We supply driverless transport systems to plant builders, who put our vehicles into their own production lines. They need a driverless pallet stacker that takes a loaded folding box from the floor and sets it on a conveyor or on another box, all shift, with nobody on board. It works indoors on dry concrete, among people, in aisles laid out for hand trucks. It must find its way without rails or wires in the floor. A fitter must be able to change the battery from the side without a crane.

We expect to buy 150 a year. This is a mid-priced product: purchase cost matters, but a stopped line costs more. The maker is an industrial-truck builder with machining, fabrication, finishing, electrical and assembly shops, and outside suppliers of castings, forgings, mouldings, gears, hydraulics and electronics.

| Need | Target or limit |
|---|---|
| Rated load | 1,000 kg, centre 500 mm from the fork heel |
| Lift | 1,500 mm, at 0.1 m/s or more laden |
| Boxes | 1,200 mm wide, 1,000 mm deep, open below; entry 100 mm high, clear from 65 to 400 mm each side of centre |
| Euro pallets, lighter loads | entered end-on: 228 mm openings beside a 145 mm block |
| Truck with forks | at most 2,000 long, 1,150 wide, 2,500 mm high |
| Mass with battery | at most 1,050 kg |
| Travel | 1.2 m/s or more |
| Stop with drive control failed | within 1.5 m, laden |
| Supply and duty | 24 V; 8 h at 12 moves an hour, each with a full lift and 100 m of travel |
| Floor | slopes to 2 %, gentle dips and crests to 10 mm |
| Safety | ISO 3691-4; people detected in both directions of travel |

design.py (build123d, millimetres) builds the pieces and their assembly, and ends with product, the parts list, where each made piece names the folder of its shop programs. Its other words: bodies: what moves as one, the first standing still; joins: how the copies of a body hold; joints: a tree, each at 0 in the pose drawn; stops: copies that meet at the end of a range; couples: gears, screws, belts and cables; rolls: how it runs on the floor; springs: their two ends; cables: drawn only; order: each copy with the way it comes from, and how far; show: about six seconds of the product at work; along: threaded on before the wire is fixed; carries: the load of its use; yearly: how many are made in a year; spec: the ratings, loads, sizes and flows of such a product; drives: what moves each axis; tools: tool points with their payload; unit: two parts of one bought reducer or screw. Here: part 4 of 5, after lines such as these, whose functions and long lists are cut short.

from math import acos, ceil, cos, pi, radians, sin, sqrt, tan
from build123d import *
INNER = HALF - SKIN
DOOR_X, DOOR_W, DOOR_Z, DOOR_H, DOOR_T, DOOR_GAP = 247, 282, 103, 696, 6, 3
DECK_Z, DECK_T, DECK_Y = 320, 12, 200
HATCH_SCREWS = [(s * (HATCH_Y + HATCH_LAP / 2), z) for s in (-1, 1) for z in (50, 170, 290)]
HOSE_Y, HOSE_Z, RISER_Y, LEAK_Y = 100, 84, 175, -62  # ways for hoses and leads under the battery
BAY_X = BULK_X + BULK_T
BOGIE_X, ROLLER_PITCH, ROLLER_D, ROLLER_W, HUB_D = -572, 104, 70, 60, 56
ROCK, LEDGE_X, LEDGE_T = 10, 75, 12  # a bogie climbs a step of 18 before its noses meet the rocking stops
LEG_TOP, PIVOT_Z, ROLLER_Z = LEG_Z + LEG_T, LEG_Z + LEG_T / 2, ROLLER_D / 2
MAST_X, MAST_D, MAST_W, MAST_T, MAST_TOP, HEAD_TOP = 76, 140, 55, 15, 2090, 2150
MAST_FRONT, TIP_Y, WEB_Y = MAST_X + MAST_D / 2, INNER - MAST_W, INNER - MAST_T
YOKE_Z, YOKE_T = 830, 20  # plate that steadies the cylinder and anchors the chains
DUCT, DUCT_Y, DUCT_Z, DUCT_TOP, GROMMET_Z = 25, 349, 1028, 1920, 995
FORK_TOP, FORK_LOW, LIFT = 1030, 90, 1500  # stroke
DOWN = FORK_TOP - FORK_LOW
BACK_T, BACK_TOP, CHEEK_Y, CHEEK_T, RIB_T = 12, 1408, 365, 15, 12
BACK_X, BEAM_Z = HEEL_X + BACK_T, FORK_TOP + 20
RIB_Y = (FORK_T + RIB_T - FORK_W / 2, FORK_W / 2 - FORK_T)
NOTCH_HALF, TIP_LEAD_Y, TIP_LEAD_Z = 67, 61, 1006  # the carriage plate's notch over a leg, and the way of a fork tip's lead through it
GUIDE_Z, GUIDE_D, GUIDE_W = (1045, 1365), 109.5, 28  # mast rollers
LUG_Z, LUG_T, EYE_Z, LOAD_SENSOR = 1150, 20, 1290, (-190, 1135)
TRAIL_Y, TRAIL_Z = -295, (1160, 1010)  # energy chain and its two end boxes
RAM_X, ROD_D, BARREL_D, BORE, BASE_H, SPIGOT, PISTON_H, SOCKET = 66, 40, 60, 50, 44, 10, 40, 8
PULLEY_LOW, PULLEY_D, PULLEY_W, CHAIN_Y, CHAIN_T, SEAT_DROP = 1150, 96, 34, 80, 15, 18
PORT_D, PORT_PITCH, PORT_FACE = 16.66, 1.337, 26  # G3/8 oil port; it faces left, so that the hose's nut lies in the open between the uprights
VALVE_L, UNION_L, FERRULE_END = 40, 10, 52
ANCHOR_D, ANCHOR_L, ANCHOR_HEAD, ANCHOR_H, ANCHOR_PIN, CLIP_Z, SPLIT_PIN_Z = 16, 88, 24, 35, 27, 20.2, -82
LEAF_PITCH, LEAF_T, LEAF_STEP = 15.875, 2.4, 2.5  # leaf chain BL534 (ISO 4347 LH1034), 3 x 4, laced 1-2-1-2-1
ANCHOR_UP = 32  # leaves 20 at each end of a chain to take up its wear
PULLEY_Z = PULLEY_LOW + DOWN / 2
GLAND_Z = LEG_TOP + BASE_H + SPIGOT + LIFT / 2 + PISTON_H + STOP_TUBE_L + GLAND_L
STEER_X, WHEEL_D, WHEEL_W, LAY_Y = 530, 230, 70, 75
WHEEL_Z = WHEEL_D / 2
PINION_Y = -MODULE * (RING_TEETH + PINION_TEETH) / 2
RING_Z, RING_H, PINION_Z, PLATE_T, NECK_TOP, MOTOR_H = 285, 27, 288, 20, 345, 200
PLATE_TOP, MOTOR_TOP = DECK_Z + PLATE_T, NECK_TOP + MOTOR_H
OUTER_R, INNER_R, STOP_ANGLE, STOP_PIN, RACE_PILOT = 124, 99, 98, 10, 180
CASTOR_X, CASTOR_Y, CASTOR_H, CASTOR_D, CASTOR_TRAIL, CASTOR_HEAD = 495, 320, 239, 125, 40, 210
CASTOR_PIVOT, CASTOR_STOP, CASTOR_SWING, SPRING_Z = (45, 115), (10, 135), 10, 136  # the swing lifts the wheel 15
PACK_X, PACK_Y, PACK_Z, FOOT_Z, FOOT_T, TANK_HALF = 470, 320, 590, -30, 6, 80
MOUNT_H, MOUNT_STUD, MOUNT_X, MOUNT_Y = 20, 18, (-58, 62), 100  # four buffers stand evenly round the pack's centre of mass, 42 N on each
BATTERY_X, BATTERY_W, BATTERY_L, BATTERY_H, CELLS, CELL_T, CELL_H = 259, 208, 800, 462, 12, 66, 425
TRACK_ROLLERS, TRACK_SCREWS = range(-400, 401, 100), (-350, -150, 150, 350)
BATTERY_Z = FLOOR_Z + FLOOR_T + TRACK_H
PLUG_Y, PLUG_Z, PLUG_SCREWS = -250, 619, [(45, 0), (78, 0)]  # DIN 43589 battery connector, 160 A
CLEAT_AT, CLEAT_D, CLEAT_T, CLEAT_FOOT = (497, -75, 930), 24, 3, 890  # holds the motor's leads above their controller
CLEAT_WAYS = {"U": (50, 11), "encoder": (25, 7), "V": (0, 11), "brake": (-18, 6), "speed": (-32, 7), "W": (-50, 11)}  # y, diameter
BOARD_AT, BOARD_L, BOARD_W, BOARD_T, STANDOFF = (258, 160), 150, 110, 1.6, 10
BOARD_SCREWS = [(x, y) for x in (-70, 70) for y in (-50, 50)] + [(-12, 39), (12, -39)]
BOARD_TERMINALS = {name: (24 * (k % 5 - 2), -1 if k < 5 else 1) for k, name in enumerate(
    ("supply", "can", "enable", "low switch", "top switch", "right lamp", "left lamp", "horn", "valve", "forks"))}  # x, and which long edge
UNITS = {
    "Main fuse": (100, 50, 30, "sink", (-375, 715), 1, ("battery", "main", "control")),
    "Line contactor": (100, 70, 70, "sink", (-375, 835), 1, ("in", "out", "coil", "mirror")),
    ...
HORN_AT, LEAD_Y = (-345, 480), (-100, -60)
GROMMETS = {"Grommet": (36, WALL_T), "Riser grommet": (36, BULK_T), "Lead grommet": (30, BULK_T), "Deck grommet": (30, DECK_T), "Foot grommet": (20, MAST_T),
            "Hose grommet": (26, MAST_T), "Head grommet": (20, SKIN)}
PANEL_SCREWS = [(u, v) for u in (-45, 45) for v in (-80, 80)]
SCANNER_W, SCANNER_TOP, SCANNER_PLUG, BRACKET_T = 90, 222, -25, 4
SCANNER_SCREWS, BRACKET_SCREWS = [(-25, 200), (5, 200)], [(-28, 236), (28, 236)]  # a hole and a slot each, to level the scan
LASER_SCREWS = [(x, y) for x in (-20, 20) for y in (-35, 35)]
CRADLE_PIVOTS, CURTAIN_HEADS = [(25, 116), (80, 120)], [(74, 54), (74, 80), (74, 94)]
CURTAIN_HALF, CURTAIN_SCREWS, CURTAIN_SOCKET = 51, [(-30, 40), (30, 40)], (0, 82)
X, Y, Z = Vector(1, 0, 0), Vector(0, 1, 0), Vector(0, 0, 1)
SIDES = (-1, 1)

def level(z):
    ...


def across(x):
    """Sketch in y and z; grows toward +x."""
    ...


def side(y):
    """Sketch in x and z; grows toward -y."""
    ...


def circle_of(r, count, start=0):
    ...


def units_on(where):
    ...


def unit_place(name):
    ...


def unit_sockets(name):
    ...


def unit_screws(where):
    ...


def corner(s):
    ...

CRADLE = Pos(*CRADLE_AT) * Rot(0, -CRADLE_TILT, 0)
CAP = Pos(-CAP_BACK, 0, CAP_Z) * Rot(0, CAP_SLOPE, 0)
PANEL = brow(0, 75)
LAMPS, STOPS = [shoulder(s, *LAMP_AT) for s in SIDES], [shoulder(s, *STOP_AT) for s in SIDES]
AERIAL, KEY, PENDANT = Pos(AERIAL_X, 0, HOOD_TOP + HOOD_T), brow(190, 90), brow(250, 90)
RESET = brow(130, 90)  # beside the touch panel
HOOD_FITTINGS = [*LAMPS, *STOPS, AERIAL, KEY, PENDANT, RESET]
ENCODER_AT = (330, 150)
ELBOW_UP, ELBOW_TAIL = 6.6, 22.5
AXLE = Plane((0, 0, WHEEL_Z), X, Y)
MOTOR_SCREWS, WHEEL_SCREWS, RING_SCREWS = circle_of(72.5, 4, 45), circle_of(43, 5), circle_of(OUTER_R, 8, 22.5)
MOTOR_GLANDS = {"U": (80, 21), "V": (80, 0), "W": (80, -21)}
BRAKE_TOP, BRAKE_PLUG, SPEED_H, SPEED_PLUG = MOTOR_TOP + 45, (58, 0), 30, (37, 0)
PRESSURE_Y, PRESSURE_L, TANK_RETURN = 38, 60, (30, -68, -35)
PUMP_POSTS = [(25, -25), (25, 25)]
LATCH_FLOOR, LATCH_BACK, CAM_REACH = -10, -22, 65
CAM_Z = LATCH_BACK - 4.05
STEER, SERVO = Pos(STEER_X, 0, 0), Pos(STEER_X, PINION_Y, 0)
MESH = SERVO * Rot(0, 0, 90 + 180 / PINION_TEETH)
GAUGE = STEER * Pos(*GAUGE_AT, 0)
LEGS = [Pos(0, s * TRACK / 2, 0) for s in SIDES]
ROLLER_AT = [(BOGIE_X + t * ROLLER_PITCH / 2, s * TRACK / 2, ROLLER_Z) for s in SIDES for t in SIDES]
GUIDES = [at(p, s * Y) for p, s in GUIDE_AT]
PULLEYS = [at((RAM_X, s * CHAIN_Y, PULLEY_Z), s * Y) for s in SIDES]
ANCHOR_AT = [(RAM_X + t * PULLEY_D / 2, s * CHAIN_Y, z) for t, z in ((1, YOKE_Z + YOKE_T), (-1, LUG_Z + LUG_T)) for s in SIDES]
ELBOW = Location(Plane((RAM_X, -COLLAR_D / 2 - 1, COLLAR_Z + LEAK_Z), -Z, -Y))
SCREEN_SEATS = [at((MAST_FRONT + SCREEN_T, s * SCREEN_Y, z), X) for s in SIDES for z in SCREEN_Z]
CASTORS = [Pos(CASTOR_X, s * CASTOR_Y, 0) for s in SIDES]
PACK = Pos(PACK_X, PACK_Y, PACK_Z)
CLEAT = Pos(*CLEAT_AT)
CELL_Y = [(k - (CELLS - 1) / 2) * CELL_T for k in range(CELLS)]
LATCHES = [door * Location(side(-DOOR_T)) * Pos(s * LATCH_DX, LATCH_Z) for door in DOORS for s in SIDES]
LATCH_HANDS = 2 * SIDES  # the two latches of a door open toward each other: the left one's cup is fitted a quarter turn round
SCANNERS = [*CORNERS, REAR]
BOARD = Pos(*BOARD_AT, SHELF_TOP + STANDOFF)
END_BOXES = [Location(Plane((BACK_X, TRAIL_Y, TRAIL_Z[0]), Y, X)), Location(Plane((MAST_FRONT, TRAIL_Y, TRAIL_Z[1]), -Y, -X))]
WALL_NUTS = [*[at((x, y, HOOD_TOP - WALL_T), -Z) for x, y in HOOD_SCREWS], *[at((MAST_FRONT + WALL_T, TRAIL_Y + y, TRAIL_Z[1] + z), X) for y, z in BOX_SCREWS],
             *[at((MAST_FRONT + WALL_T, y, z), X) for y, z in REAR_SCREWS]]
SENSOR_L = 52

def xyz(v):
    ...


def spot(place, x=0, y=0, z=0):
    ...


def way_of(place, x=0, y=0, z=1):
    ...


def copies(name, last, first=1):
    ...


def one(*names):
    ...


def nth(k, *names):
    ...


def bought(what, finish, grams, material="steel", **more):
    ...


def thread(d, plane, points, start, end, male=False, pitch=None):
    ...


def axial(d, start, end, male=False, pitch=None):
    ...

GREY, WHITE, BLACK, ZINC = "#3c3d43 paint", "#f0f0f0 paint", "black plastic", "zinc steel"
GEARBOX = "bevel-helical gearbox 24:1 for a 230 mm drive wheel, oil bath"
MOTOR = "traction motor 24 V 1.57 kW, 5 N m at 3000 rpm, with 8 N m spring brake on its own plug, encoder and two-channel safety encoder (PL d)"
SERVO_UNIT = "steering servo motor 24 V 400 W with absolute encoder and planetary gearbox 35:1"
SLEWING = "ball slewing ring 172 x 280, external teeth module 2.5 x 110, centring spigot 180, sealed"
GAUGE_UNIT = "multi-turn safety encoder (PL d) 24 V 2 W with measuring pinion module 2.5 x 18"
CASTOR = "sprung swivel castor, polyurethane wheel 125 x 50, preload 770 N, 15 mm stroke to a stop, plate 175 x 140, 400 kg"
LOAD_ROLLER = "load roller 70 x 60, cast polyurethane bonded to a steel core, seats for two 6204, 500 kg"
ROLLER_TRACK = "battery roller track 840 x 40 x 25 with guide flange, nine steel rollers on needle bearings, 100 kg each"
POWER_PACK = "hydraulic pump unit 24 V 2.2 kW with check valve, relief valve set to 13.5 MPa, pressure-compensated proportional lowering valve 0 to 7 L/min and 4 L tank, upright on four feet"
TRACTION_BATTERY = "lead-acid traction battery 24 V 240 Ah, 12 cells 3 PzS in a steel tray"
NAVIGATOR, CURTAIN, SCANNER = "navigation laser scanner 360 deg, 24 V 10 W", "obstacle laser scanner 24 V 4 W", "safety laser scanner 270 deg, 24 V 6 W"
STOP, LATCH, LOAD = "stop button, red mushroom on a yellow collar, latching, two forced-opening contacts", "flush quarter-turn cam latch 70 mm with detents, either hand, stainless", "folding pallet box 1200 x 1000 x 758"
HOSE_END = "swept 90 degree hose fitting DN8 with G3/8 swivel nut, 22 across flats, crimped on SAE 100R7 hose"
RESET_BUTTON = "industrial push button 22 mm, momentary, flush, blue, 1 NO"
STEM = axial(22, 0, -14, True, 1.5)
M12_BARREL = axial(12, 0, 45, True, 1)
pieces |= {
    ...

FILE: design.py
    **{name: {"bought": size} for size, names in {
        "ISO4762 M3x6": ["Board screw"], "ISO4762 M4x8": ["Panel screw"], "ISO4762 M5x10": ["Obstacle screw", "Shelf screw", "Box screw"], "ISO4762 M5x12": ["Controller screw", "Lead bracket screw"],
        "ISO4762 M5x16": ["Encoder screw"], "ISO4762 M5x30": ["Cleat screw"],
        "ISO4762 M6x12": ["Fork screw", "Plug screw"], "ISO4762 M6x16": ["Sink screw", "Console screw"], "ISO4762 M6x20": ["Servo screw"], "ISO4762 M6x45": ["Keeper screw"],
        "ISO4762 M8x16": ["Pinion screw"], "ISO4762 M8x30": ["Ring screw", "Motor screw"], "ISO4762 M8x35": ["Race screw"], "ISO4762 M8x40": ["Base screw"],
        "ISO4762 M10x25": ["Head screw", "Wheel screw", "Castor screw"], "ISO4762 M10x30": ["Plate screw"], "ISO4762 M12x40": ["Piston screw"], "ISO4762 M12x50": ["Crosshead screw"],
        "ISO7380 M5x8": ["Cap screw", "Guard screw"], "ISO7380 M5x10": ["Cam screw", "Hood screw", "Scanner screw", "Bracket screw"], "ISO7380 M5x12": ["Screen screw"],
        "ISO7380 M6x8": ["Cover screw", "Track screw"], "ISO7380 M6x12": ["Hatch screw"], "ISO7380 M6x16": ["Buffer screw"],
        "ISO7040 M6": ["Mount nut", "Pack nut"], "DIN6799 5": ["Anchor clip"], "CLINCH M5": ["Wall nut"], "CLINCH M6": ["Cradle nut"],
        "ISO7089 M5": ["Screen washer"], "ISO4032 M16": ["Anchor nut"], "ISO4035 M16": ["Anchor lock nut", "Anchor jam nut"], "ISO4035 M12x1": ["Sensor nut"], "ORING 48x3": ["Gland O-ring"],
        "BEARING 6204": ["Roller bearing inner", "Roller bearing outer"], "BEARING 6205": ["Pulley bearing inner", "Pulley bearing outer"]}.items() for name in names},
    **{name: {"bought": size, "finish": ZINC} for name, size in {"Laser screw": "ISO4762 M5x90", "Cradle screw": "ISO7380 M6x12", "Gusset screw": "ISO7380 M6x16"}.items()},
    "Spring pin": bought("slotted spring pin ISO 8752 5 x 40, heavy duty, 17.54 kN", "oiled spring steel", 3.687, "spring steel"),
    "Bogie bush": bought("wrapped composite bush 16 x 18 x 10", "steel", 4, "mild steel strip with sintered bronze and PTFE lining"),
    "Plate dowel": bought("hardened dowel pin 10 m6 x 30, steel, ISO 8734", "steel", 18.5), "Steering stop": bought("hardened dowel pin 10 m6 x 24, steel, ISO 8734", "steel", 15),
    "Anchor pin": bought("hardened anchor pin for leaf chain BL534, headed, 6 x 24, grooved for a clip", "blackened steel", 6),
    "Anchor split pin": bought("opened split pin ISO1234 4 x 25, in 16 mm pin, zinc-plated steel", ZINC, 2.9, "mild steel", set=True),
    "Leak elbow": bought("elbow hose barb fitting M10x1, hose 6 mm, brass", "brass", 18, "brass", threads=axial(10, 0, -8, True, 1)),
    "Keeper spacer": bought("aluminium spacer 6.4 x 12 x 30", "aluminium", 7, "aluminium"),
    "Roller hub": bought(LOAD_ROLLER, "steel", 470), "Roller tyre": bought(LOAD_ROLLER, "#dcc878 plastic", 100, "TPU"),
    "Roller shim": bought("support washer DIN 988 20 x 28 x 2", "steel", 5),
    "Bogie shim": bought("shim washer DIN 988 16 x 22 x 1.2", "steel", 2),  # chosen to suit the cut window
    "Guide shim": bought("shim washer DIN 988 20 x 28 x 1", "steel", 2),  # chosen from 0.1 to 2 thick, for 0.3 of play at the web
    "Pinion washer": bought("large washer ISO 7093 M8", ZINC, 6),
    "Pinion key": bought("parallel key DIN 6885 A 6 x 6 x 20", "steel", 5),
    "Stub circlip": bought("shaft circlip DIN 471 45 x 1.75", "blackened steel", 8, "spring steel", flexible=True),
    "Pulley circlip": bought("shaft circlip DIN 471 25 x 1.2", "blackened steel", 2, "spring steel", flexible=True),
    "Mast roller inner": bought("mast roller bearing 45 x 109.5 x 28, sealed", "steel", 350),
    "Mast roller": bought("mast roller bearing 45 x 109.5 x 28, sealed", "steel", 1300),
    "Guide band": bought("rod guide band 40 x 43 x 12, split", "#7a5230 plastic", 8, "PTFE", flexible=True),
    "Rod seal": bought("U-cup rod seal 40 x 50 x 7, polyurethane", "#2060c0 rubber", 5, "TPU"),
    "Piston seal": bought("U-cup piston seal 40 x 50 x 7, polyurethane, 400 bar", "#2060c0 rubber", 5, "TPU", flexible=True),
    "Piston band": bought("piston guide band 47 x 50 x 12, split", "#7a5230 plastic", 8, "PTFE", flexible=True),
    "Port seal": bought("steel and nitrile sealing washer for a G3/8 port, 2 thick", ZINC, 3),
    "Sealing ring": bought("copper sealing ring DIN 7603 12 x 18 x 1.5", "copper", 2, "copper"),
    "Wiper": bought("rod wiper 40 x 48 x 4/7, polyurethane", "#2060c0 rubber", 5, "TPU"),
    "Burst valve": bought("hose burst valve G3/8, male both ends", ZINC, 90, threads=axial(PORT_D, 0, -12, True, PORT_PITCH) + axial(PORT_D, VALVE_L - 13, VALVE_L, True, PORT_PITCH)),
    "Hose elbow": bought(HOSE_END, ZINC, 75), "Hose nut": bought(HOSE_END, ZINC, 35, threads=axial(PORT_D, -UNION_L, 1, pitch=PORT_PITCH)),
    "Chain end": bought("leaf chain BL534, laced 1-2-1-2-1, end links", "blackened steel", 70),
    "Wire eye": bought("eye screw M6", ZINC, 15, threads=axial(6, 0, -12, True)),
    "Slewing race": bought(SLEWING, "steel", 3700, threads=thread(8, Plane.XY, circle_of(INNER_R, 8, 22.5), DECK_Z, DECK_Z - 22)),
    "Slewing gear": bought(SLEWING, "steel", 3900),
    "Gear case": bought(GEARBOX, "#50555c paint", 19000, "cast iron", threads=thread(8, Plane.XY, RING_SCREWS, RING_Z, RING_Z - 16) + thread(8, Plane.XY, MOTOR_SCREWS, NECK_TOP, NECK_TOP - 18)),
    "Wheel shaft": bought(GEARBOX, "steel", 3400, threads=thread(10, AXLE, WHEEL_SCREWS, 8, 26)),
    "Wheel bearing": bought(GEARBOX, "steel", 200), "Wheel seal": bought(GEARBOX, "black rubber", 20, "rubber NBR"), "Lay shaft": bought(GEARBOX, "steel", 1700),
    "Lay bearing": bought(GEARBOX, "steel", 120), "Input pinion": bought(GEARBOX, "steel", 420), "Input bearing": bought(GEARBOX, "steel", 130),
    "Wheel centre": bought("drive wheel 230 x 70, polyurethane on cast iron, 1120 kg", "#50555c paint", 4600, "cast iron"),
    "Wheel tread": bought("drive wheel 230 x 70, polyurethane on cast iron, 1120 kg", "#c8a04a plastic", 1100, "TPU"),
    "Motor housing": bought(MOTOR, "black paint", 2400, "aluminium"), "Motor stator": bought(MOTOR, "copper", 5200), "Motor rotor": bought(MOTOR, "steel", 3600),
    "Motor bearing": bought(MOTOR, "steel", 110), "Motor brake": bought(MOTOR, ZINC, 1600), "Motor encoder": bought(MOTOR, BLACK, 200, "aluminium"),
    "Speed encoder": bought(MOTOR, "#d8cc30 paint", 350, "aluminium"), "Motor key": bought(MOTOR, "steel", 5),
    "Steering encoder": bought(GAUGE_UNIT, "#d8cc30 paint", 450, "aluminium"), "Measuring pinion": bought(GAUGE_UNIT, "steel", 250),
    "Steering gearbox": bought(SERVO_UNIT, "aluminium", 2200), "Steering motor": bought(SERVO_UNIT, "black paint", 1400),
    "Steering shaft": bought(SERVO_UNIT, "steel", 650, threads=axial(8, PINION_Z + 0.5, PINION_Z + 20)),
    "Castor plate": bought(CASTOR, ZINC, 1550), "Castor fork": bought(CASTOR, ZINC, 1750), "Castor arm": bought(CASTOR, ZINC, 1200),
    "Castor spring": bought(CASTOR, "blackened steel", 190, "spring steel"), "Castor wheel": bought(CASTOR, "#c8a04a plastic", 1400, "cast iron"),
    "Pump manifold": bought(POWER_PACK, "aluminium", 4500, "aluminium", threads=thread(12, across(58), [(PRESSURE_Y, 0)], 0, -14, pitch=1.5)),
    "Pressure sensor": bought("safety pressure sensor (PL d) 0 to 250 bar, 24 V, M12 x 1.5 with its seal", "stainless steel", 110, "stainless steel 304", threads=axial(12, 0, -12, True, 1.5)),
    "Pump motor": bought(POWER_PACK, "black paint", 9000), "Oil tank": bought(POWER_PACK, "#e8e4d0 plastic", 3600, "HDPE"),
    "Rubber mount": bought("rubber buffer mount 25 x 20 M6, two studs 18 mm, 310 N pressing", "black rubber", 30, "rubber CR",
                           threads=[t for s in SIDES for t in axial(6, s * MOUNT_H / 2, s * (MOUNT_H / 2 + MOUNT_STUD), True)]),
    "Door buffer": bought("rubber buffer 22 x 40, M6 nut", "black rubber", 20, "rubber NR", threads=axial(6, 0, -12)),
    "Roller track": bought(ROLLER_TRACK, ZINC, 1550), "Track roller": bought(ROLLER_TRACK, "steel", 90),
    "Battery tray": bought(TRACTION_BATTERY, "#2c2c30 paint", 33000), "Battery cell": bought(TRACTION_BATTERY, "#202024 plastic", 14500, "PP"),
    "Cell link": bought(TRACTION_BATTERY, BLACK, 130, "copper"), "Battery handle": bought(TRACTION_BATTERY, "#6a6a70 paint", 250),
    "Battery socket": bought("battery connector DIN 43589, 160 A", BLACK, 350, "PA6", threads=thread(6, across(0), PLUG_SCREWS, 0, 14)),
    "Battery plug": bought("battery connector DIN 43589, 160 A", "#2030a0 plastic", 350, "PA6"),
    "Door latch": bought(LATCH, "chrome", 160, threads=axial(57, 0, LATCH_BACK, True, 1.5)), "Latch grip": bought(LATCH, "chrome", 70, threads=axial(5, CAM_Z + 0.2, CAM_Z + 12)),
    "Latch nut": bought("ring nut M57 x 1.5", ZINC, 28, threads=axial(57, 0, 5, pitch=1.5)), "Latch cam": bought("offset cam for a flush latch, 65 mm", ZINC, 55),
    "Main fuse": bought("fuse holder with main fuse 160 A and control fuse 15 A", BLACK, 250, "PBT-GF30 V0"),
    "Line contactor": bought("line contactor 24 V 200 A with coil diode and mirror contact", BLACK, 650, "PBT-GF30 V0"),
    "Steering controller": bought("servo controller 24 V 60 A peak, CAN, logic supply with precharge, safe torque off", "#30343a paint", 900, "aluminium"),
    "Traction controller": bought("motor controller 24 V 250 A peak, CAN, brake output, logic supply with precharge, safe torque off", "#30343a paint", 2200, "aluminium"),
    "Pump controller": bought("pump controller 24 V 200 A peak, CAN, logic supply with precharge, safe torque off", "#30343a paint", 1100, "aluminium"),
    "Safety controller": bought("safety controller (PL d) 24 V 12 W, two channels, with speed, angle and height monitoring, mode, reset and enabling inputs, "
                                "and two force-guided 6 A contacts for the brake", "#e8c820 plastic", 850, "PC"),
    "Vehicle computer": bought("vehicle computer 24 V 30 W with Ethernet switch and CAN", "aluminium", 1900, "aluminium"),
    "Radio": bought("wireless LAN client 24 V 5 W", "#4a6a8a paint", 350, "aluminium"),
    "Converter": bought("isolated DC converter 24 V to 24 V, 200 W", "aluminium", 800, "aluminium"),
    "Board standoff": bought("hexagon standoff M3 x 10, male and female", "brass", 2, "brass", threads=axial(3, 0, -6, True) + axial(3, STANDOFF, 3)),
    "Horn": bought("disc horn 24 V 24 W, M6 stud", BLACK, 250, threads=axial(6, 0, -8, True)),
    **{name: bought(f"rubber grommet for a {hole} mm hole, {hole} x {hole - 10}, {wall} mm panel", "black rubber", round(hole * (wall + 8) / 55), "rubber EPDM") for name, (hole, wall) in GROMMETS.items()},
    "Duct bush": bought("ribbed cable bush for square tube 25 x 2", BLACK, 2, "PA6"),
    "Lead cleat": bought("split cable cleat for three 11 mm, two 7 mm and one 6 mm leads", BLACK, 70, "PA6"),
    "End box": bought("junction box with energy chain bracket", BLACK, 120, "PA6-GF30"),
    "Height encoder": bought("draw-wire safety encoder (PL d) 2 m, 24 V 2 W", "aluminium", 400, "aluminium"),
    "Proximity switch": bought("inductive proximity switch M12, 24 V", "nickel", 30, "brass", threads=M12_BARREL),
    "Light sensor": bought("diffuse light sensor M12, 24 V", "nickel", 30, "brass", threads=M12_BARREL),
    "Laser spacer": bought("aluminium spacer 5.3 x 12 x 75", "black paint", 18, "aluminium"),
    "Laser base": bought(NAVIGATOR, "#6cc4b4 plastic", 350, "aluminium", threads=thread(5, Plane.XY, LASER_SCREWS, 0, 12)),
    "Laser body": bought(NAVIGATOR, "#4a5856 plastic", 350, "ABS"), "Laser window": bought(NAVIGATOR, "#6a1428 plastic", 100, "PC"),
    "Obstacle sensor": bought(CURTAIN, "#28282a paint", 650, "aluminium", threads=thread(5, across(3), CURTAIN_SCREWS, 0, 12)),
    "Obstacle window": bought(CURTAIN, BLACK, 100, "PC"), "Obstacle plug": bought(CURTAIN, "#dcdcdc plastic", 50, "PA6"), "Obstacle case screw": bought(CURTAIN, ZINC, 0.5),
    "Safety scanner": bought(SCANNER, "#d8cc30 paint", 1050, "aluminium", threads=[t for s in SIDES for t in thread(5, side(s * SCANNER_W / 2), SCANNER_SCREWS, 0, s * 9)]),
    "Scanner window": bought(SCANNER, BLACK, 150, "PC"),
    "Hood knob": bought("knurled thumb screw M6 x 12", BLACK, 12, threads=axial(6, 0, -12, True)),
    "Amber lamp": bought("amber LED signal lamp 24 V 3 W, M22 stem", "#f08a1c plastic", 70, "PC", threads=STEM),
    "Stop collar": bought(STOP, "#e6dc28 plastic", 16, "PA6", threads=STEM), "Stop button": bought(STOP, "#e03838 plastic", 14, "PA6"), "Stop contacts": bought(STOP, "grey plastic", 28, "PA6"),
    "Aerial": bought("wireless LAN aerial, M22 stem", BLACK, 50, "ABS", threads=STEM),
    "Key switch": bought("key switch 22 mm, 24 V 16 A, 3 positions (off, automatic, manual), with a supply contact and two mode contacts", "blackened steel", 60, threads=STEM),
    "Pendant socket": bought("pendant socket M22, 17 poles, with a cap that bridges the pendant's stop loop", BLACK, 40, "PA6", threads=STEM),
    "Reset collar": bought(RESET_BUTTON, BLACK, 12, "PA6", threads=STEM), "Reset button": bought(RESET_BUTTON, "#2050c0 plastic", 3, "PC"), "Reset contacts": bought(RESET_BUTTON, "grey plastic", 19, "PA6"),
    "Panel nut": bought("panel nut M22 x 1.5", "grey plastic", 4, "PA6", threads=axial(22, 0, 6, pitch=1.5)),
    "Touch panel": bought("touch panel 7 inch, 24 V 8 W", BLACK, 600, "ABS", threads=thread(4, Plane.XY, PANEL_SCREWS, 0, 10)),
    "Box pallet": bought(LOAD, "#9a9c9e plastic", 18000, "HDPE", prop=True), "Box sleeve": bought(LOAD, "#c0c2cc plastic", 10000, "PP", prop=True),
    "Box lid": bought(LOAD, "#b4b8be plastic", 7900, "HDPE", prop=True), "Box catch": bought(LOAD, "#38383a plastic", 50, "PP", prop=True),
    "Box clip": bought(LOAD, "#7c7e82 plastic", 17, "PP", prop=True),
}


def rings(name, k):
    """Both bearings of the k-th roller or pulley."""
    return copies(name, 2 * k, 2 * k - 1)


bodies = {
    "chassis": one("Bulkhead"),
    "carriage": [*one("Carriage plate", "Heel beam", "Wire eye", "End box", "Box pallet", "Box sleeve", "Box lid"), *copies("Light sensor", 3), *copies("Sensor nut", 6, 4),
                 *[c for n in ("Cheek", "Chain lug", "Fork", "Fork nose", "Box catch", "Box clip", "Box screw") for c in copies(n, 2)],
                 *[c for n in ("Fork rib", "Heel gusset", "Roller stub", "Mast roller inner", "Stub circlip", "Guide shim", "Side guide") for c in copies(n, 4)],
                 *[c for n in ("Chain anchor", "Anchor lock nut", "Anchor nut", "Anchor jam nut", "Anchor split pin", "Chain end", "Anchor pin", "Anchor clip") for c in copies(n, 4, 3)]],
    "ram": [*one("Ram rod", "Piston", "Piston seal", "Piston band", "Sealing ring", "Piston screw", "Stop tube", "Crosshead", "Crosshead screw", "Chain keeper"), *copies("Pulley bearing inner", 4),
            *[c for n in ("Pulley circlip", "Keeper spacer", "Keeper screw") for c in copies(n, 2)]],
    "drive unit": [*one("Gear case", "Slewing gear", "Wheel seal", "Input bearing", "Motor housing", "Motor stator", "Motor brake", "Speed encoder", "Motor encoder"), "Steering stop-3", *copies("Ring screw", 8),
                   *copies("Wheel bearing", 2), *copies("Lay bearing", 2), *copies("Motor bearing", 2), *copies("Motor screw", 4)],
    "drive wheel": [*one("Wheel shaft", "Wheel centre", "Wheel tread"), *copies("Wheel screw", 5)],
    "lay shaft": one("Lay shaft"),
    "rotor": one("Motor rotor", "Motor key", "Input pinion"),
    "pinion": one("Steering shaft", "Steering pinion", "Pinion key", "Pinion washer", "Pinion screw"),
    "measuring pinion": one("Measuring pinion"),
    **{f"pulley {k}": [f"Chain pulley-{k}", *rings("Pulley bearing outer", k)] for k in (1, 2)},
    **{f"mast roller {k}": [f"Mast roller-{k}"] for k in range(1, 5)},
    **{f"bogie {k}": [*rings("Bogie link", k), *rings("Bogie bush", k), *rings("Roller axle", k), *copies("Roller bearing inner", 4 * k, 4 * k - 3), *copies("Roller shim", 4 * k, 4 * k - 3)] for k in (1, 2)},
    **{f"load roller {k}": [*nth(k, "Roller hub", "Roller tyre"), *rings("Roller bearing outer", k)] for k in range(1, 5)},
    **{f"castor {k}": nth(k, "Castor fork", "Castor spring") for k in (1, 2)},
    **{f"castor arm {k}": [f"Castor arm-{k}"] for k in (1, 2)},
    **{f"castor wheel {k}": [f"Castor wheel-{k}"] for k in (1, 2)},
    **{f"latch {k}": nth(k, "Latch grip", "Latch cam", "Cam screw") for k in range(1, 5)},
}


def weld(a, *others):
    return [[a, b, "weld"] for b in others]


UPRIGHTS, ARMS, SIDE_PLATES = one("Right upright", "Left upright"), one("Right arm", "Left arm"), one("Right side plate", "Left side plate")

# Threadlocker holds the gland and all screws of the cylinder, the drive module, the castors and the mast head.
joins = [  # MAG fillet welds; TIG on the cylinder
    *weld("Foot crosspiece-1", *UPRIGHTS, *copies("Leg", 2), "Cylinder seat-1", "Battery floor-1"), *weld("Cylinder seat-1", *copies("Leg", 2)),
    *weld("Middle crosspiece-1", *UPRIGHTS, "Anchor plate-1"), *weld("Top crosspiece-1", *UPRIGHTS, *copies("Cable duct", 2)),
    *weld("Rear wall-1", *UPRIGHTS, "Battery floor-1", "Shelf-1", *copies("Cable duct", 2)),
    *weld("Bulkhead-1", *copies("Leg", 2), "Battery floor-1", "Shelf-1", *SIDE_PLATES, *copies("Deck", 2), *copies("Castor shelf", 2)),
    *weld("Bumper-1", *copies("Deck", 2), *copies("Scanner sole", 2), *copies("Guard lug", 8), *SIDE_PLATES), *weld("Hood-1", *copies("Hood rest", 2)),
    *weld("Nose plate-1", *ARMS), *weld("Laser deck-1", *ARMS, "Nose plate-1"),
    *weld("Head beam-1", *copies("Head plate", 2)), *weld("Cylinder barrel-1", "Cylinder base-1", "Cylinder collar-1"),
    *weld("Carriage plate-1", *copies("Cheek", 2), "Heel beam-1", *copies("Chain lug", 2), *copies("Fork", 2), *copies("Heel gusset", 4)),
    *weld("Carriage plate-1", *copies("Fork rib", 4)),  # 5 mm throat, inside and below, from under the fork: the heel bears 124 MPa at rated load
    *weld("Heel beam-1", *copies("Cheek", 2), *copies("Heel gusset", 4)),
    *weld("Battery tray-1", *copies("Battery handle", 2)),
    ["Slewing gear-1", "Steering stop-3", "press"],
    ["Stop tube-1", "Piston-1", "rests"], *[[stop, "Battery floor-1", "rests"] for stop in copies("Battery stop", 2)],
    *[["Battery tray-1", f"Track roller-{k}", "rests"] for k, y in enumerate(2 * list(TRACK_ROLLERS), 1) if abs(y) == 300],
    *[["Box pallet-1", fork, "rests"] for fork in copies("Fork", 2)],
]
for k in (1, 2):
    joins += [*weld(SIDE_PLATES[k - 1], UPRIGHTS[k - 1], *nth(k, "Deck", "Castor shelf", "Cover rail")), *weld(UPRIGHTS[k - 1], ARMS[k - 1]), *weld(f"Fork-{k}", *rings("Fork rib", k), f"Fork nose-{k}"),
              *weld(f"Fork nose-{k}", *rings("Fork rib", k)),
              *weld(f"Cheek-{k}", *rings("Roller stub", k)), [*nth(k, "Scanner kerb", "Scanner sole"), "weld"], [*nth(k, "Scanner guard", "Guard bracket"), "weld"],
              [*nth(k, "Battery door", "Door hook"), "weld"], ["Drive plate-1", f"Plate dowel-{k}", "press"], ["Drive plate-1", f"Steering stop-{k}", "press"],
              *weld(f"Leg-{k}", *copies("Rocking stop", 4 * k, 4 * k - 3)), [*nth(k, "Leg", "Spring pin"), "press"],
              *[[link, axle, "press"] for link in rings("Bogie link", k) for axle in rings("Roller axle", k)],
              *[[f"Chain pulley-{k}", outer, "press"] for outer in rings("Pulley bearing outer", k)]]
for k in range(1, 5):
    joins += [*[[f"Roller hub-{k}", outer, "press"] for outer in rings("Roller bearing outer", k)],
              [*nth(k, "Bogie link", "Bogie bush"), "press"], [*nth(k, "Roller stub", "Side guide"), "press"], [f"Cable duct-{2 - k % 2}", f"Duct bush-{k}", "press"], ["Sensor cradle-1", f"Cradle nut-{k}", "press"]]
joins += [["Rear wall-1", wall_nut, "press"] for wall_nut in copies("Wall nut", len(WALL_NUTS))]


def hinge(name, on, moves, point, axis, **more):
    return {"name": name, "type": "hinge", "on": on, "moves": moves, "at": xyz(point), "axis": xyz(axis), **more}


joints = [
    {"name": "lift", "type": "slide", "on": "chassis", "moves": "carriage", "at": [MAST_X, 0, sum(GUIDE_Z) / 2], "axis": [0, 0, 1], "range": [-DOWN, LIFT - DOWN]},
    {"name": "ram", "type": "slide", "on": "chassis", "moves": "ram", "at": [RAM_X, 0, GLAND_Z], "axis": [0, 0, 1], "range": [-DOWN / 2, (LIFT - DOWN) / 2]},
    hinge("steering", "chassis", "drive unit", (STEER_X, 0, RING_Z + 16), Z, range=[-90, 90]),
    hinge("traction", "drive unit", "drive wheel", (STEER_X, 0, WHEEL_Z), Y),
    hinge("lay shaft", "drive unit", "lay shaft", (STEER_X, LAY_Y, 220), Z),
    hinge("traction rotor", "drive unit", "rotor", (STEER_X, 0, 450), Z),
    hinge("steering pinion", "chassis", "pinion", (STEER_X, PINION_Y, PLATE_TOP), Z),
    hinge("measuring pinion", "chassis", "measuring pinion", spot(GAUGE, z=PLATE_TOP), Z),
    *[hinge(f"pulley {k}", "ram", f"pulley {k}", place.position, Y) for k, place in enumerate(PULLEYS, 1)],
    *[hinge(f"mast roller {k}", "carriage", f"mast roller {k}", spot(place, z=10 + GUIDE_W / 2), Y) for k, place in enumerate(GUIDES, 1)],
    *[hinge(f"bogie {k}", "chassis", f"bogie {k}", spot(place, BOGIE_X, 0, PIVOT_Z), Y, range=[-ROCK, ROCK], holds_by="load") for k, place in enumerate(LEGS, 1)],
    *[hinge(f"load roller {k}", f"bogie {(k + 1) // 2}", f"load roller {k}", point, Y) for k, point in enumerate(ROLLER_AT, 1)],
    *[hinge(f"castor {k}", "chassis", f"castor {k}", spot(place, z=CASTOR_HEAD + 6), Z) for k, place in enumerate(CASTORS, 1)],
    *[hinge(f"castor arm {k}", f"castor {k}", f"castor arm {k}", spot(place, CASTOR_PIVOT[0], 0, CASTOR_PIVOT[1]), Y, range=[0, CASTOR_SWING]) for k, place in enumerate(CASTORS, 1)],
    *[hinge(f"castor wheel {k}", f"castor arm {k}", f"castor wheel {k}", spot(place, -CASTOR_TRAIL, 0, CASTOR_D / 2), Y) for k, place in enumerate(CASTORS, 1)],
    *[hinge(f"latch {k}", "chassis", f"latch {k}", spot(place, z=LATCH_FLOOR), Vector(way_of(place)) * hand, range=[0, 90], holds_by=nth(k, "Door latch", "Latch grip"))
      for k, (place, hand) in enumerate(zip(LATCHES, LATCH_HANDS), 1)],
]


def put(names, way, travel):
    return {"put": [names] if isinstance(names, str) else names, "from": [round(c, 5) for c in Vector(way)], "travel": travel}


def group(name, first, *steps):
    return {"group": name, "steps": [{"put": [first] if isinstance(first, str) else first}, *steps]}


def each_side(steps):
    """The steps for the right (k = 1, s = -1) and then the left side."""
    return [step for k, s in enumerate(SIDES, 1) for step in steps(k, s)]


def bearing(name, k):
    return nth(k, f"{name} bearing inner", f"{name} bearing outer")


def anchor_steps(k, travel):
    return [put(f"@anchor {k}", Z, travel), put(f"Anchor nut-{k}", -Z, 40), put(f"Anchor jam nut-{k}", -Z, 30), put(f"Anchor split pin-{k}", -Y, 30)]


def scanner_steps(k):
    place = SCANNERS[k - 1]
    return [group(f"scanner {k}", f"Scanner bracket-{k}", put(nth(k, "Safety scanner", "Scanner window"), way_of(place, 1, 0, 0), 100),
                  *each_side(lambda n, s: [put(rings("Scanner screw", 2 * k - 2 + n), way_of(place, 0, s, 0), 30)])),
            put(f"@scanner {k}", way_of(place, 1, 0, 0), 200), put(rings("Bracket screw", k), way_of(place, 1, 0, 0), 150)]


order = [
    # the chassis weldment
    {"put": one("Foot crosspiece")},
    *each_side(lambda k, s: [put(UPRIGHTS[k - 1], s * Y, 100), put(f"Leg-{k}", -Z, 100), put(copies("Rocking stop", 4 * k, 4 * k - 3), Z, 20)]),
    put("Cylinder seat-1", -X, 900), put("Middle crosspiece-1", X, 100), put("Anchor plate-1", -X, 200), put("Top crosspiece-1", X, 100),
    put("Battery floor-1", X, 300),
    group("rear wall", "Rear wall-1", put(copies("Wall nut", 2), -Z, 20), put(copies("Wall nut", 6, 3), X, 20)), put("@rear wall", X, 300), put(copies("Cable duct", 2), -X, 200), put("Shelf-1", X, 300), put("Bulkhead-1", X, 100),
    *each_side(lambda k, s: [put(SIDE_PLATES[k - 1], s * Y, 100), put(f"Gusset screw-{k}", s * Y, 30), put(f"Castor shelf-{k}", X, 400), put(f"Deck-{k}", X, 400)]),
    put("Bumper-1", X, 200), put(copies("Cover rail", 2), X, 150),
    *each_side(lambda k, s: [group(f"kerb {k}", f"Scanner kerb-{k}", put(f"Scanner sole-{k}", Z, 80)), put(f"@kerb {k}", way_of(corner(s), 1, 0, 0), 150),
                             put(copies("Guard lug", 4 * k, 4 * k - 3), way_of(corner(s), 1, 0, 0), 100), put(ARMS[k - 1], s * Y, 500)]),
    put("Nose plate-1", X, 50), put("Laser deck-1", -X, 160), put(copies("Grommet", 3), X, 40),
    put([*copies("Riser grommet", 2), *copies("Lead grommet", 2), *copies("Foot grommet", 2), "Head grommet-1"], X, 30), put("Hose grommet-1", -X, 30), put(copies("Deck grommet", 2), Z, 30),
    *each_side(lambda k, s: [put(f"Lead grommet-{k + 2}", way_of(corner(s), 1, 0, 0), 30)]),
    put(copies("Duct bush", 2), -Z, 30), put(copies("Duct bush", 4, 3), Z, 30),
    # bogies and castors
    *[step for k in range(1, 5) for step in (
        group(f"roller {k}", nth(k, "Roller hub", "Roller tyre"), put(bearing("Roller", 2 * k - 1), -Y, 40), put(bearing("Roller", 2 * k), Y, 40),
              put(f"Roller axle-{k}", Y, 100), put(f"Roller shim-{2 * k - 1}", -Y, 30), put(f"Roller shim-{2 * k}", Y, 30)),)],
    *[group(f"link {k}", f"Bogie link-{k}", put(f"Bogie bush-{k}", Y, 20)) for k in range(1, 5)],
    *each_side(lambda k, s: [
        group(f"bogie {k}", f"@link {2 * k - 1}", put(f"@roller {2 * k - 1}", Y, 40), put(f"@roller {2 * k}", Y, 40), put(f"@link {2 * k}", Y, 40)),
        put(f"@bogie {k}", -Z, 120), put(rings("Bogie shim", k), Z, 60), put(f"Bogie pin-{k}", -Y, 150), put(f"Spring pin-{k}", Z, 50),
        group(f"castor {k}", nth(k, "Castor plate", "Castor fork", "Castor arm", "Castor spring", "Castor wheel"), *[put(shim, Z, 30) for shim in rings("Castor shim", k)]),
        put(f"@castor {k}", -Z, 280), put(copies("Castor screw", 4 * k, 4 * k - 3), -Z, 280)]),
    # drive module
    group("servo", one("Steering gearbox", "Steering motor", "Steering shaft"), put("Pinion key-1", way_of(MESH, 1, 0, 0), 60), put("Steering pinion-1", -Z, 40),
          put("Pinion washer-1", -Z, 20), put("Pinion screw-1", -Z, 30)),
    group("drive module", [*one("Gear case", "Wheel shaft", "Wheel seal", "Lay shaft", "Input pinion", "Input bearing"), *copies("Wheel bearing", 2), *copies("Lay bearing", 2)],
          put(one("Wheel centre", "Wheel tread"), -Y, 200), put(copies("Wheel screw", 5), -Y, 80), put(one("Slewing gear", "Slewing race"), Z, 80), put(copies("Ring screw", 8), Z, 80),
          put("Steering stop-3", Z, 60), put("Drive plate-1", Z, 50), put(copies("Race screw", 8), Z, 50), put([*copies("Steering stop", 2), *copies("Plate dowel", 2)], Z, 50), put("@servo", Z, 100),
          put(copies("Servo screw", 4), Z, 280), put(one("Steering encoder", "Measuring pinion"), Z, 100), put(copies("Encoder screw", 3), Z, 100),
          put("Proximity switch-1", Z, 50), put("Sensor nut-1", Z, 50),
          put([*one("Motor housing", "Motor stator", "Motor rotor", "Motor key", "Motor brake", "Speed encoder", "Motor encoder"), *copies("Motor bearing", 2)], Z, 300), put(copies("Motor screw", 4), Z, 300)),
    put("@drive module", Z, 1100), put(copies("Plate screw", 6), Z, 700), put("Wheel hatch-1", X, 50), put(copies("Hatch screw", len(HATCH_SCREWS)), X, 30),
    # carriage
    *[group(f"anchor {k}", f"Chain anchor-{k}", put(f"Anchor lock nut-{k}", -Z, 90), put(f"Chain end-{k}", Z, 30), put(f"Anchor pin-{k}", -Y, 40), put(f"Anchor clip-{k}", -X, 20)) for k in range(1, 5)],
    *anchor_steps(1, 400), *anchor_steps(2, 400), *scanner_steps(3),
    put("Height encoder-1", -X, 150), put(copies("Box screw", 6, 5), -X, 150), *[put(f"{name}-{k}", X, 80) for k in (2, 3) for name in ("Proximity switch", "Sensor nut")],
    *each_side(lambda k, s: [group(f"fork {k}", f"Fork-{k}", put(f"Fork nose-{k}", -Z, 60), put(rings("Fork rib", k), -Z, 60))]),
    group("carriage", "Carriage plate-1", put("Heel beam-1", X, 60), put(copies("Heel gusset", 4), X, 60), put(copies("Chain lug", 2), X, 80), put(copies("Cheek", 2), X, 160), put("@fork 1", -X, 50), put("@fork 2", -X, 50),
          *each_side(lambda k, s: [put(rings("Roller stub", k), s * Y, 40)]),
          *each_side(lambda k, s: [*[put(nth(n, "Mast roller inner", "Mast roller"), s * Y, 60) for n in (2 * k - 1, 2 * k)], put(rings("Stub circlip", k), s * Y, 30), 
                                   put(rings("Guide shim", k), s * Y, 30), put(rings("Side guide", k), s * Y, 30)]),
          *anchor_steps(3, 100), *anchor_steps(4, 100), put("Wire eye-1", -Y, 40), put("End box-1", X, 60), put(copies("Box screw", 2), X, 60), put(copies("Light sensor", 3), X, 80), put(copies("Sensor nut", 6, 4), X, 60)),
    put("@carriage", Z, 1300),
    # cylinder, crosshead and chains
    group("barrel", "Cylinder barrel-1", put("Cylinder base-1", -Z, 30), put("Cylinder collar-1", Z, 40)),
    group("rod", "Ram rod-1", put("Piston-1", -Z, 30), put("Piston band-1", -Z, 50), put("Piston seal-1", -Z, 30), put("Sealing ring-1", -Z, 30), put("Piston screw-1", -Z, 60),
          put("Stop tube-1", Z, 1000)),
    group("gland", "Gland-1", put("Guide band-1", -Z, 60), put("Rod seal-1", Z, 50), put("Wiper-1", Z, 30), put("Gland O-ring-1", -Z, 20)),
    group("cylinder", "@barrel", put("@rod", Z, 550), put("@gland", Z, 750), put("Leak elbow-1", -Y, 30)),
    put("@cylinder", Z, 2150), put(copies("Base screw", 2), -Z, 60), put("Port seal-1", Y, 40), put("Burst valve-1", Y, 40), put(one("Hose elbow", "Hose nut"), Y, 20),
    *each_side(lambda k, s: [group(f"pulley {k}", f"Chain pulley-{k}", put(bearing("Pulley", 2 * k - 1), -s * Y, 40), put(bearing("Pulley", 2 * k), s * Y, 40))]),
    group("crosshead", "Crosshead-1", *each_side(lambda k, s: [put(f"@pulley {k}", s * Y, 60), put(f"Pulley circlip-{k}", s * Y, 20)])),
    put("@crosshead", Z, 700), put("Crosshead screw-1", Z, 80), put(copies("Keeper spacer", 2), Z, 40), put("Chain keeper-1", Z, 100), put(copies("Keeper screw", 2), Z, 80),
    # the mast head is tacked in its mast, so that it fits, and welded outside it
    group("mast head", "Head beam-1", *each_side(lambda k, s: [put(f"Head plate-{k}", s * Y, 30)])),
    put("@mast head", Z, 200), *each_side(lambda k, s: [put(rings("Head screw", k), -s * Y, 60)]), put("End box-2", -X, 60), put(copies("Box screw", 4, 3), -X, 60),
    # power pack and electrics
    group("console", "Pack console-1", put(copies("Rubber mount", 4), Z, 30), put(copies("Mount nut", 4), -Z, 30)), put("@console", Z, 600), put(copies("Console screw", 4), X, 320),
    put(one("Pump manifold", "Pump motor", "Oil tank"), Z, 700), put(copies("Pack nut", 4), Z, 400), put("Pressure sensor-1", X, 200), put("Horn-1", X, 350),
    group("power panel", "Heat sink-1", put(one(*units_on("sink")), X, 30), put(copies("Controller screw", len(unit_screws("sink"))), X, 100)),
    {"put": ["@power panel"], "path": [[60, 0, 0], [0, 45, 15], [300, 0, 0]]}, put(copies("Sink screw", 4), X, 350),
    {"put": one(*units_on("shelf")), "path": [[0, 0, 100], [600, 0, 0]]}, put(copies("Shelf screw", len(unit_screws("shelf"))), Z, 150),
    put(copies("Board standoff", len(BOARD_SCREWS)), Z, 100), put("Interface board-1", Z, 100), put(copies("Board screw", len(BOARD_SCREWS)), Z, 100),
    put("Lead bracket-1", X, 350), put(copies("Lead bracket screw", 2), X, 350), put("Lead cleat-1", X, 250), put(copies("Cleat screw", 2), X, 250),
    {"put": one("Mast screen"), "path": [[100, 0, 0], [0, 0, -40], [600, 0, 0]]}, put(copies("Screen washer", len(SCREEN_SEATS)), X, 30), put(copies("Screen screw", len(SCREEN_SEATS)), X, 30),
    # lasers and scanners
    put(copies("Laser spacer", 4), Z, 80), put(one("Laser base", "Laser body", "Laser window"), Z, 60), put(copies("Laser screw", 4), -Z, 150),
    put("Sensor fork-1", X, 50), put(copies("Fork screw", 4), X, 150),
    group("obstacle sensor", "Sensor cradle-1", *each_side(lambda k, s: [put(rings("Cradle nut", k), -s * Y, 20)]),
          put([*one("Obstacle sensor", "Obstacle window", "Obstacle plug"), *copies("Obstacle case screw", len(CURTAIN_HEADS))], way_of(CRADLE, 1, 0, 0), 120), put(copies("Obstacle screw", 2), way_of(CRADLE, -1, 0, 0), 30)),
    put("@obstacle sensor", way_of(CRADLE, 1, 0, 0), 150), *each_side(lambda k, s: [put(rings("Cradle screw", k), s * Y, 30)]),
    *each_side(lambda k, s: [
        *scanner_steps(k), group(f"guard {k}", f"Scanner guard-{k}", put(f"Guard bracket-{k}", Z, 100)), put(f"@guard {k}", way_of(corner(s), 1, 0, 0), 150),
        *each_side(lambda n, t: [put(rings("Guard screw", 2 * k - 2 + n), way_of(corner(s), 0, t, 0), 30)]),
        put(f"Scanner cap-{k}", way_of(corner(s), 1, 0, 0), 150), put(rings("Cap screw", k), way_of(corner(s) * CAP), 40)]),
    put([*copies("Roller track", 2), *copies("Track roller", 2 * len(TRACK_ROLLERS))], -Y, 900), put(copies("Track screw", 2 * len(TRACK_SCREWS)), Z, 40),
    put(one("Battery socket", "Battery plug"), -Y, 450), put(copies("Plug screw", 2), -X, 40),
    put(["Battery tray-1", *copies("Battery cell", CELLS), *copies("Cell link", CELLS - 1), *copies("Battery handle", 2)], -Y, 900),
    *each_side(lambda k, s: [
        {"put": [f"Battery stop-{k}"], "path": [[0, 0, 40], [0, s * 100, 0]]},
        group(f"door {k}", f"Battery door-{k}", put(f"Door hook-{k}", -s * Y, 30), put(f"Door liner-{k}", -s * Y, 30), put(rings("Door buffer", k), -s * Y, 30),
              put(rings("Buffer screw", k), s * Y, 30), put([*rings("Door latch", k), *rings("Latch grip", k)], s * Y, 50), put(rings("Latch nut", k), -s * Y, 40)),
        {"put": [f"@door {k}"], "turn": {"at": [DOOR_X, s * (INNER + DOOR_T), DOOR_Z], "axis": [-s, 0, 0], "angle": 20}, "path": [[0, 0, 25], [0, s * 150, 0]]},
        {"put": rings("Latch cam", k), "path": [[0, -s * 25, 0], [0, 0, -130], [0, s * 150, 0]]}, put(rings("Cam screw", k), -s * Y, 30)]),
    put("Front cover-1", X, 120), put(copies("Cover screw", 4), X, 30),
    group("hood", "Hood-1", put(copies("Hood rest", 2), -Z, 100),
          *each_side(lambda k, s: [put(f"Amber lamp-{k}", way_of(LAMPS[k - 1]), 40), put(nth(k, "Stop collar", "Stop button"), way_of(STOPS[k - 1]), 40)]),
          put("Aerial-1", Z, 40), put(one("Key switch", "Pendant socket", "Reset collar", "Reset button", "Touch panel"), way_of(PANEL), 50), put(copies("Panel screw", 4), way_of(PANEL, z=-1), 30),
          *[put(f"Panel nut-{k}", way_of(place, z=-1), 40) for k, place in enumerate(HOOD_FITTINGS, 1)],
          *each_side(lambda k, s: [put(f"Stop contacts-{k}", way_of(STOPS[k - 1], z=-1), 30)]), put("Reset contacts-1", way_of(RESET, z=-1), 30)),
    {"put": ["@hood"], "path": [[0, 0, 60], [20, 0, 0], [0, 0, 240]]}, put(copies("Hood screw", 2), Z, 30), put(copies("Hood knob", 2), X, 30),
    put([*one("Box pallet", "Box sleeve", "Box lid"), *copies("Box catch", 2), *copies("Box clip", 2)], -X, 1200),
]


def run(corners, radius, body="chassis"):
    """Points along straight stretches that are joined by bends of the given radius."""
    corners = [Vector(c) for c in corners]
    points = [[body, xyz(corners[0]), xyz((corners[1] - corners[0]).normalized())]]
    for before, here, after in zip(corners, corners[1:], corners[2:]):
        into, out = (here - before).normalized(), (after - here).normalized()
        back = radius * tan(radians(into.get_angle(out)) / 2)
        points += [[body, xyz(here - into * back), xyz(into)], [body, xyz(here + out * back), xyz(out)]]
    return points + [[body, xyz(corners[-1]), xyz((corners[-1] - corners[-2]).normalized())]]


def cable(d, corners, finish="black rubber", body="chassis"):
    return {"d": d, "finish": finish, "through": run(corners, 3.2 * d, body)}


def socket(unit, name):
    return spot(unit_place(unit), *unit_sockets(unit)[name], UNITS[unit][2] + 10)


def lead(unit, name, reach=None):
    """From a unit's socket straight out to where the harness runs: ahead of the heat sink, or above the shelf."""
    p = socket(unit, name)
    return [p, Vector(reach or 495, p.Y, p.Z) if UNITS[unit][3] == "sink" else Vector(p.X, p.Y, reach or LOFT_Z)]


def into(unit, name, reach=None):
    return lead(unit, name, reach)[::-1]


def aside(points, y):
    """The same lead, carried on across the truck."""
    return [*points, Vector(points[-1].X, y, points[-1].Z)]


def up(points):
    """The same lead, carried on up into the loft under the hood."""
    return [*points, Vector(points[-1]).project_to_plane(level(LOFT_Z))]


def terminal(name):
    """From a terminal of the interface board, out and up into the loft."""
    x, s = BOARD_TERMINALS[name]
    return up([spot(BOARD, x, s * (BOARD_W / 2 - 4), BOARD_T + 4), spot(BOARD, x, s * (BOARD_W / 2 + 25), BOARD_T + 4)])


def under(place, deep):
    return [spot(place, z=-deep), spot(place, z=-deep - 35)]


def over_ram(x, y, radius, z):
    """Half a turn that rides with the ram, from the front to the rear."""
    return [["ram", xyz((x + radius * cos(a), y, z + radius * sin(a))), xyz((-sin(a), 0, cos(a)))] for a in (k * pi / 4 for k in range(5))]


def up_mast(s, y, top):
    """From the loft through a grommet and up a duct."""
    x = MAST_FRONT - DUCT / 2
    return [(215, s * y, GROMMET_Z - 6), (x, s * y, GROMMET_Z - 6), (x, s * y, top)]


def along_arm(s, y):
    return [*up_mast(s, y, 1990), (120, s * (y + 40), 2185), (235, s * (y - 25), MAST_TOP + 7), (318, s * (y - 108), MAST_TOP + 7)]


def loop(d, start, way, onward, finish):
    """From the steered motor up through a free hairpin that takes the twist, and down through the cleat."""
    start, cleat = spot(STEER, *start), spot(CLEAT, y=CLEAT_WAYS[way][0])
    top = Vector((start.X + cleat.X) / 2 + 12, (start.Y + cleat.Y) / 2, LOOP_Z)
    return {"d": d, "finish": finish, "through": [["drive unit", xyz(start), xyz(Z)], ["drive unit", xyz(start + Z * 30), xyz(Z)],
                                                  ["chassis", xyz(top), xyz(Vector(cleat.X - start.X - 40, cleat.Y - start.Y, 0).normalized())], *run([cleat + Z * 15, *onward], 3.2 * d)]}


def over_battery(x, y):
    """From the socket up the rear wall, under the shelf and down to a grommet, so that the battery and its leads pass beneath."""
    return [(x, PLUG_Y + 90, PLUG_Z), (x, y, PLUG_Z), (x, y, 790), (325, y, 790), (325, y, PLUG_Z)]


LOFT_Z, LOOP_Z, RED, ORANGE, GREY_LEAD, YELLOW, VIOLET = 965, 1025, "#b02018 rubber", "#e0523a rubber", "grey rubber", "#d8c020 rubber", "#6a3a9a rubber"
SAFETY, COMPUTER, TRACTION, STEERING, PUMP = "Safety controller", "Vehicle computer", "Traction controller", "Steering controller", "Pump controller"
CLEAR_Y = {STEERING: -300, TRACTION: -175, PUMP: 150}  # where their thin leads rise, clear of the lead bracket
CHAIN_TOP = ANCHOR_UP + ANCHOR_PIN + 3 * LEAF_PITCH
POST_Z, PLUG_X = BATTERY_Z + CELL_H + 14, (MAST_FRONT + 26, MAST_FRONT + 66)
CARRIAGE_BOX, MAST_BOX = END_BOXES
TIP_LEAD = [*[(x, RIB_Y[1] - RIB_T - 3, TIP_LEAD_Z) for x in (-820, -100)], *[(x, TIP_LEAD_Y, TIP_LEAD_Z) for x in (-60, 36)], (36, TIP_LEAD_Y, 1100)]  # along a rib, then round its weld

# Supply rails
#   Traction rail, 24 V, 160 A fuse: battery > plug > main fuse > line contactor > traction, pump and steering controllers (35 mm2, 12 mm).
#     Traction controller (250 A peak) > motor, 80 A rated, three single cores (25 mm2, 11 mm, 110 A); its encoder.
#     Its brake output > two force-guided contacts in series in the safety controller > brake coil, 1 A, on a lead of its own.
#     Traction is held to creep speed while the pump runs, so both together stay under 160 A.
#     Pump controller (200 A peak) > pump motor, 120 A, two leads.  Steering controller (60 A peak) > servo, 21 A; its encoder; zero switch.
#   Control rail, 24 V, 15 A fuse, 2.5 mm2: control fuse > key switch (16 A) > the logic inputs of the three controllers (2.5 A), which stay alive with their
#     encoders through every stop and precharge their DC links; the contactor closes only once they report 22 V.
#     Key switch > isolated converter > computer with what it feeds (2.4 A), safety controller with its sensors and the contactor's coil (2.2 A), interface board (3 A).
#     Computer > radio and aerial, touch panel, pendant socket, navigation laser, obstacle sensor; CAN to the controllers and the board.
#     Interface board > two lamps, horn, lowering valve (PWM, to 120 mm/s laden and 100 empty); < two end switches, and the load sensor through the energy chain.
#   Stop circuit, two channels. Into the safety controller: both stop buttons, three safety scanners, speed encoder, steering encoder,
#     height encoder, pressure sensor, the fork tips' sensors, the contactor's mirror contact, the key switch's mode contacts, the reset button,
#     and the pendant's stop button and three-position enabling switch. Out of it: safe torque off to each of the three controllers,
#     the brake's contacts, the contactor's coil, and the supply of the lowering valve's output.
#     It picks the scanners' fields by speed, direction and steering angle, and allows 0.3 m/s at most forks first, with the forks over 300
#     or with the wheel steered over 30 degrees. It holds the laden truck to 1.2 m/s. With a box the truck goes forks first only at 200 of lift
#     or more, and lowers only at a standstill. Over 132 bar (1,100 kg) it stops the pump. If the forks stand still for 0.3 s while the
#     lowering valve is open (slack chains), it shuts the valve; lowering does not depend on the pressure.
#     A scanner gives a braked stop, then torque off and open brake contacts, with the contactor closed; if the speed leaves its ramp, they open at once.
#     A stop button, a broken limit or a disagreement opens the brake's contacts and the contactor at once: the spring brake stops the laden
#     truck from 1.2 m/s in 0.87 m down a 2 % slope, whatever the traction controller does. A welded contact shows at its mirror contact and bars the restart.
#     After such a stop or a change of mode, only the release of the reset button lets it start; the computer can neither reset it nor mute a scanner.
#     Key at manual: the computer's own missions are barred and the fields are muted; it drives at 0.3 m/s at most, and lifts, only while the
#     enabling switch is held half way. Key at automatic: the socket's cap must be on.
#   The leads are tied to the frame and along the forks; the ties and the leak hose's clips are not drawn
cables = [
    *[{"d": CHAIN_T, "finish": "blackened steel", "through": [["chassis", xyz(Vector(fixed) + Z * CHAIN_TOP), xyz(Z)], *over_ram(RAM_X, fixed[1], PULLEY_D / 2 + 0.2, PULLEY_Z),
                                                              ["carriage", xyz(Vector(moving) + Z * CHAIN_TOP), xyz(-Z)]]} for fixed, moving in zip(ANCHOR_AT[:2], ANCHOR_AT[2:])],
    {"d": 18, "finish": BLACK, "through": [["chassis", xyz(spot(MAST_BOX, 0, 28, 20)), xyz(Z)], *over_ram((MAST_FRONT + BACK_X) / 2, TRAIL_Y, (MAST_FRONT - BACK_X - 40) / 2, PULLEY_Z + 60),
                                           ["carriage", xyz(spot(CARRIAGE_BOX, 0, 28, 20)), xyz(-Z)]]},
    {"d": 1.5, "finish": "steel", "through": [["chassis", [MAST_X + 10, CHEEK_Y - 25, ENCODER_AT[1] + 28], xyz(Z)], ["carriage", [MAST_X + 10, CHEEK_Y - 25, EYE_Z - 10], xyz(Z)]]},
    cable(14, [(RAM_X + FERRULE_END, HOSE_Y, HOSE_Z), (190, HOSE_Y, HOSE_Z), (290, RISER_Y + 5.5, HOSE_Z), (422, RISER_Y + 5.5, HOSE_Z), (422, RISER_Y + 5.5, 400),
               (PACK_X, RISER_Y + 5.5, 490), (PACK_X, RISER_Y + 5.5, PACK_Z), spot(PACK, y=-75)]),
    cable(10, [spot(ELBOW, ELBOW_TAIL, 0, ELBOW_UP), spot(ELBOW, 60, 0, ELBOW_UP), (RAM_X, LEAK_Y, YOKE_Z + 50), (RAM_X, LEAK_Y, HOSE_Z), (205, LEAK_Y, HOSE_Z), (320, RISER_Y - 7.5, HOSE_Z),
               (412, RISER_Y - 7.5, HOSE_Z), (412, RISER_Y - 7.5, PACK_Z + 50), spot(PACK, *TANK_RETURN[:2], 50), spot(PACK, *TANK_RETURN)], GREY_LEAD),
    cable(4, [(BAY_X + 20, -INNER + 2, 60), (BAY_X + 20, -INNER + 2, 4), (BAY_X - 20, -INNER + 2, 4)], GREY_LEAD),
    # traction rail; the battery's long lead lies on its cells, below the tray's rim
    cable(12, [(BATTERY_X - 60, CELL_Y[0], POST_Z), (BATTERY_X - 60, CELL_Y[0] + 30, 720), (PLUG_X[0], -425, 720), (PLUG_X[0], -425, PLUG_Z), (PLUG_X[0], PLUG_Y - 90, PLUG_Z)]),
    cable(12, [(BATTERY_X - 60, CELL_Y[-1], POST_Z + 6), (BATTERY_X + 30, CELL_Y[-2], POST_Z + 16), (BATTERY_X + 30, -290, POST_Z + 16), (BATTERY_X + 5, -325, 705),
               (PLUG_X[1], -420, 705), (PLUG_X[1], -420, PLUG_Z), (PLUG_X[1], PLUG_Y - 90, PLUG_Z)]),
    cable(12, [*over_battery(PLUG_X[1], LEAD_Y[0]), (425, LEAD_Y[0], PLUG_Z), (470, -300, PLUG_Z + 10), *into("Main fuse", "battery", 480)], RED),
    cable(12, [*over_battery(PLUG_X[0], LEAD_Y[1]), (500, LEAD_Y[1], PLUG_Z), *into(TRACTION, "minus", 500)]),
    cable(12, [*lead("Main fuse", "main", 505), *into("Line contactor", "in", 505)], RED),
    cable(12, [*lead("Line contactor", "out", 505), *into(TRACTION, "plus", 505)], RED),
    *[cable(12, [*lead(TRACTION, name, reach), *into(unit, name, reach)], finish) for name, reach, finish in (("plus", 494, RED), ("minus", 508, "black rubber")) for unit in (PUMP, STEERING)],
    *[cable(12, [*lead(PUMP, name, 480), (480, socket(PUMP, name).Y + 30, 915), spot(PACK, x, y, 325), spot(PACK, x, y, 234)], finish)
      for name, (x, y), finish in zip(("motor minus", "motor plus"), PUMP_POSTS, ("black rubber", RED))],
    *[loop(11, (*gland, MOTOR_TOP), phase, into(TRACTION, phase, CLEAT_AT[0]), ORANGE) for phase, gland in MOTOR_GLANDS.items()],
    loop(7, (0, 0, BRAKE_TOP + SPEED_H + 40), "encoder", [spot(CLEAT, 0, CLEAT_WAYS["encoder"][0], -100), *into(TRACTION, "encoder", 485)], GREY_LEAD),
    *[cable(d, [spot(SERVO, x, 0, 598), spot(SERVO, x, 0, socket(STEERING, name).Z), *into(STEERING, name, 475)], finish) for d, x, name, finish in ((9, -14, "motor", ORANGE), (6, 14, "encoder", GREY_LEAD))],
    cable(5, [(STEER_X, OUTER_R, DECK_Z + 1 + SENSOR_L), (STEER_X, OUTER_R, 430), (660, OUTER_R, 480), (660, OUTER_R, 790), (660, -210, 790), *into(STEERING, "zero", 560)], GREY_LEAD),
    # control rail
    cable(6, [*up(aside(lead("Main fuse", "control", 470), -425)), *under(KEY, 30)[::-1]], RED),
    cable(6, [*under(KEY, 30), *into("Converter", "plus", 985)], RED),
    cable(6, [*under(KEY, 30), *up(aside(lead(PUMP, "logic", 465), CLEAR_Y[PUMP]))[::-1]], RED),
    *[cable(6, [*lead(a, "logic", 478), *into(b, "logic", 478)], RED) for a, b in ((PUMP, TRACTION), (TRACTION, STEERING))],
    cable(6, [*up(aside(lead(PUMP, "minus", 470), CLEAR_Y[PUMP] + 10)), *into("Converter", "minus")]),
    cable(6, [*lead("Converter", "computer"), *into(COMPUTER, "supply")]),
    cable(6, [*lead("Converter", "safety", 945), *into(SAFETY, "supply", 945)]),
    cable(6, [*lead("Converter", "board"), *terminal("supply")[::-1]]),
    cable(6, [*lead(COMPUTER, "radio"), *into("Radio", "computer")], GREY_LEAD),
    cable(5, [*lead("Radio", "aerial"), *under(AERIAL, 14)[::-1]]),
    cable(6, [*lead(COMPUTER, "panel"), (460, -180, 1000), *under(PANEL, 12)[::-1]], GREY_LEAD),
    cable(6, [*lead(COMPUTER, "pendant"), *under(PENDANT, 25)[::-1]], GREY_LEAD),
    cable(6, [*lead(COMPUTER, "safety"), *into(SAFETY, "computer")], GREY_LEAD),
    cable(6, [*lead(COMPUTER, "can"), *up(lead(STEERING, "can", 465))[::-1]], VIOLET),
    *[cable(6, [*lead(a, "can", 485), *into(b, "can", 485)], VIOLET) for a, b in ((STEERING, TRACTION), (TRACTION, PUMP))],
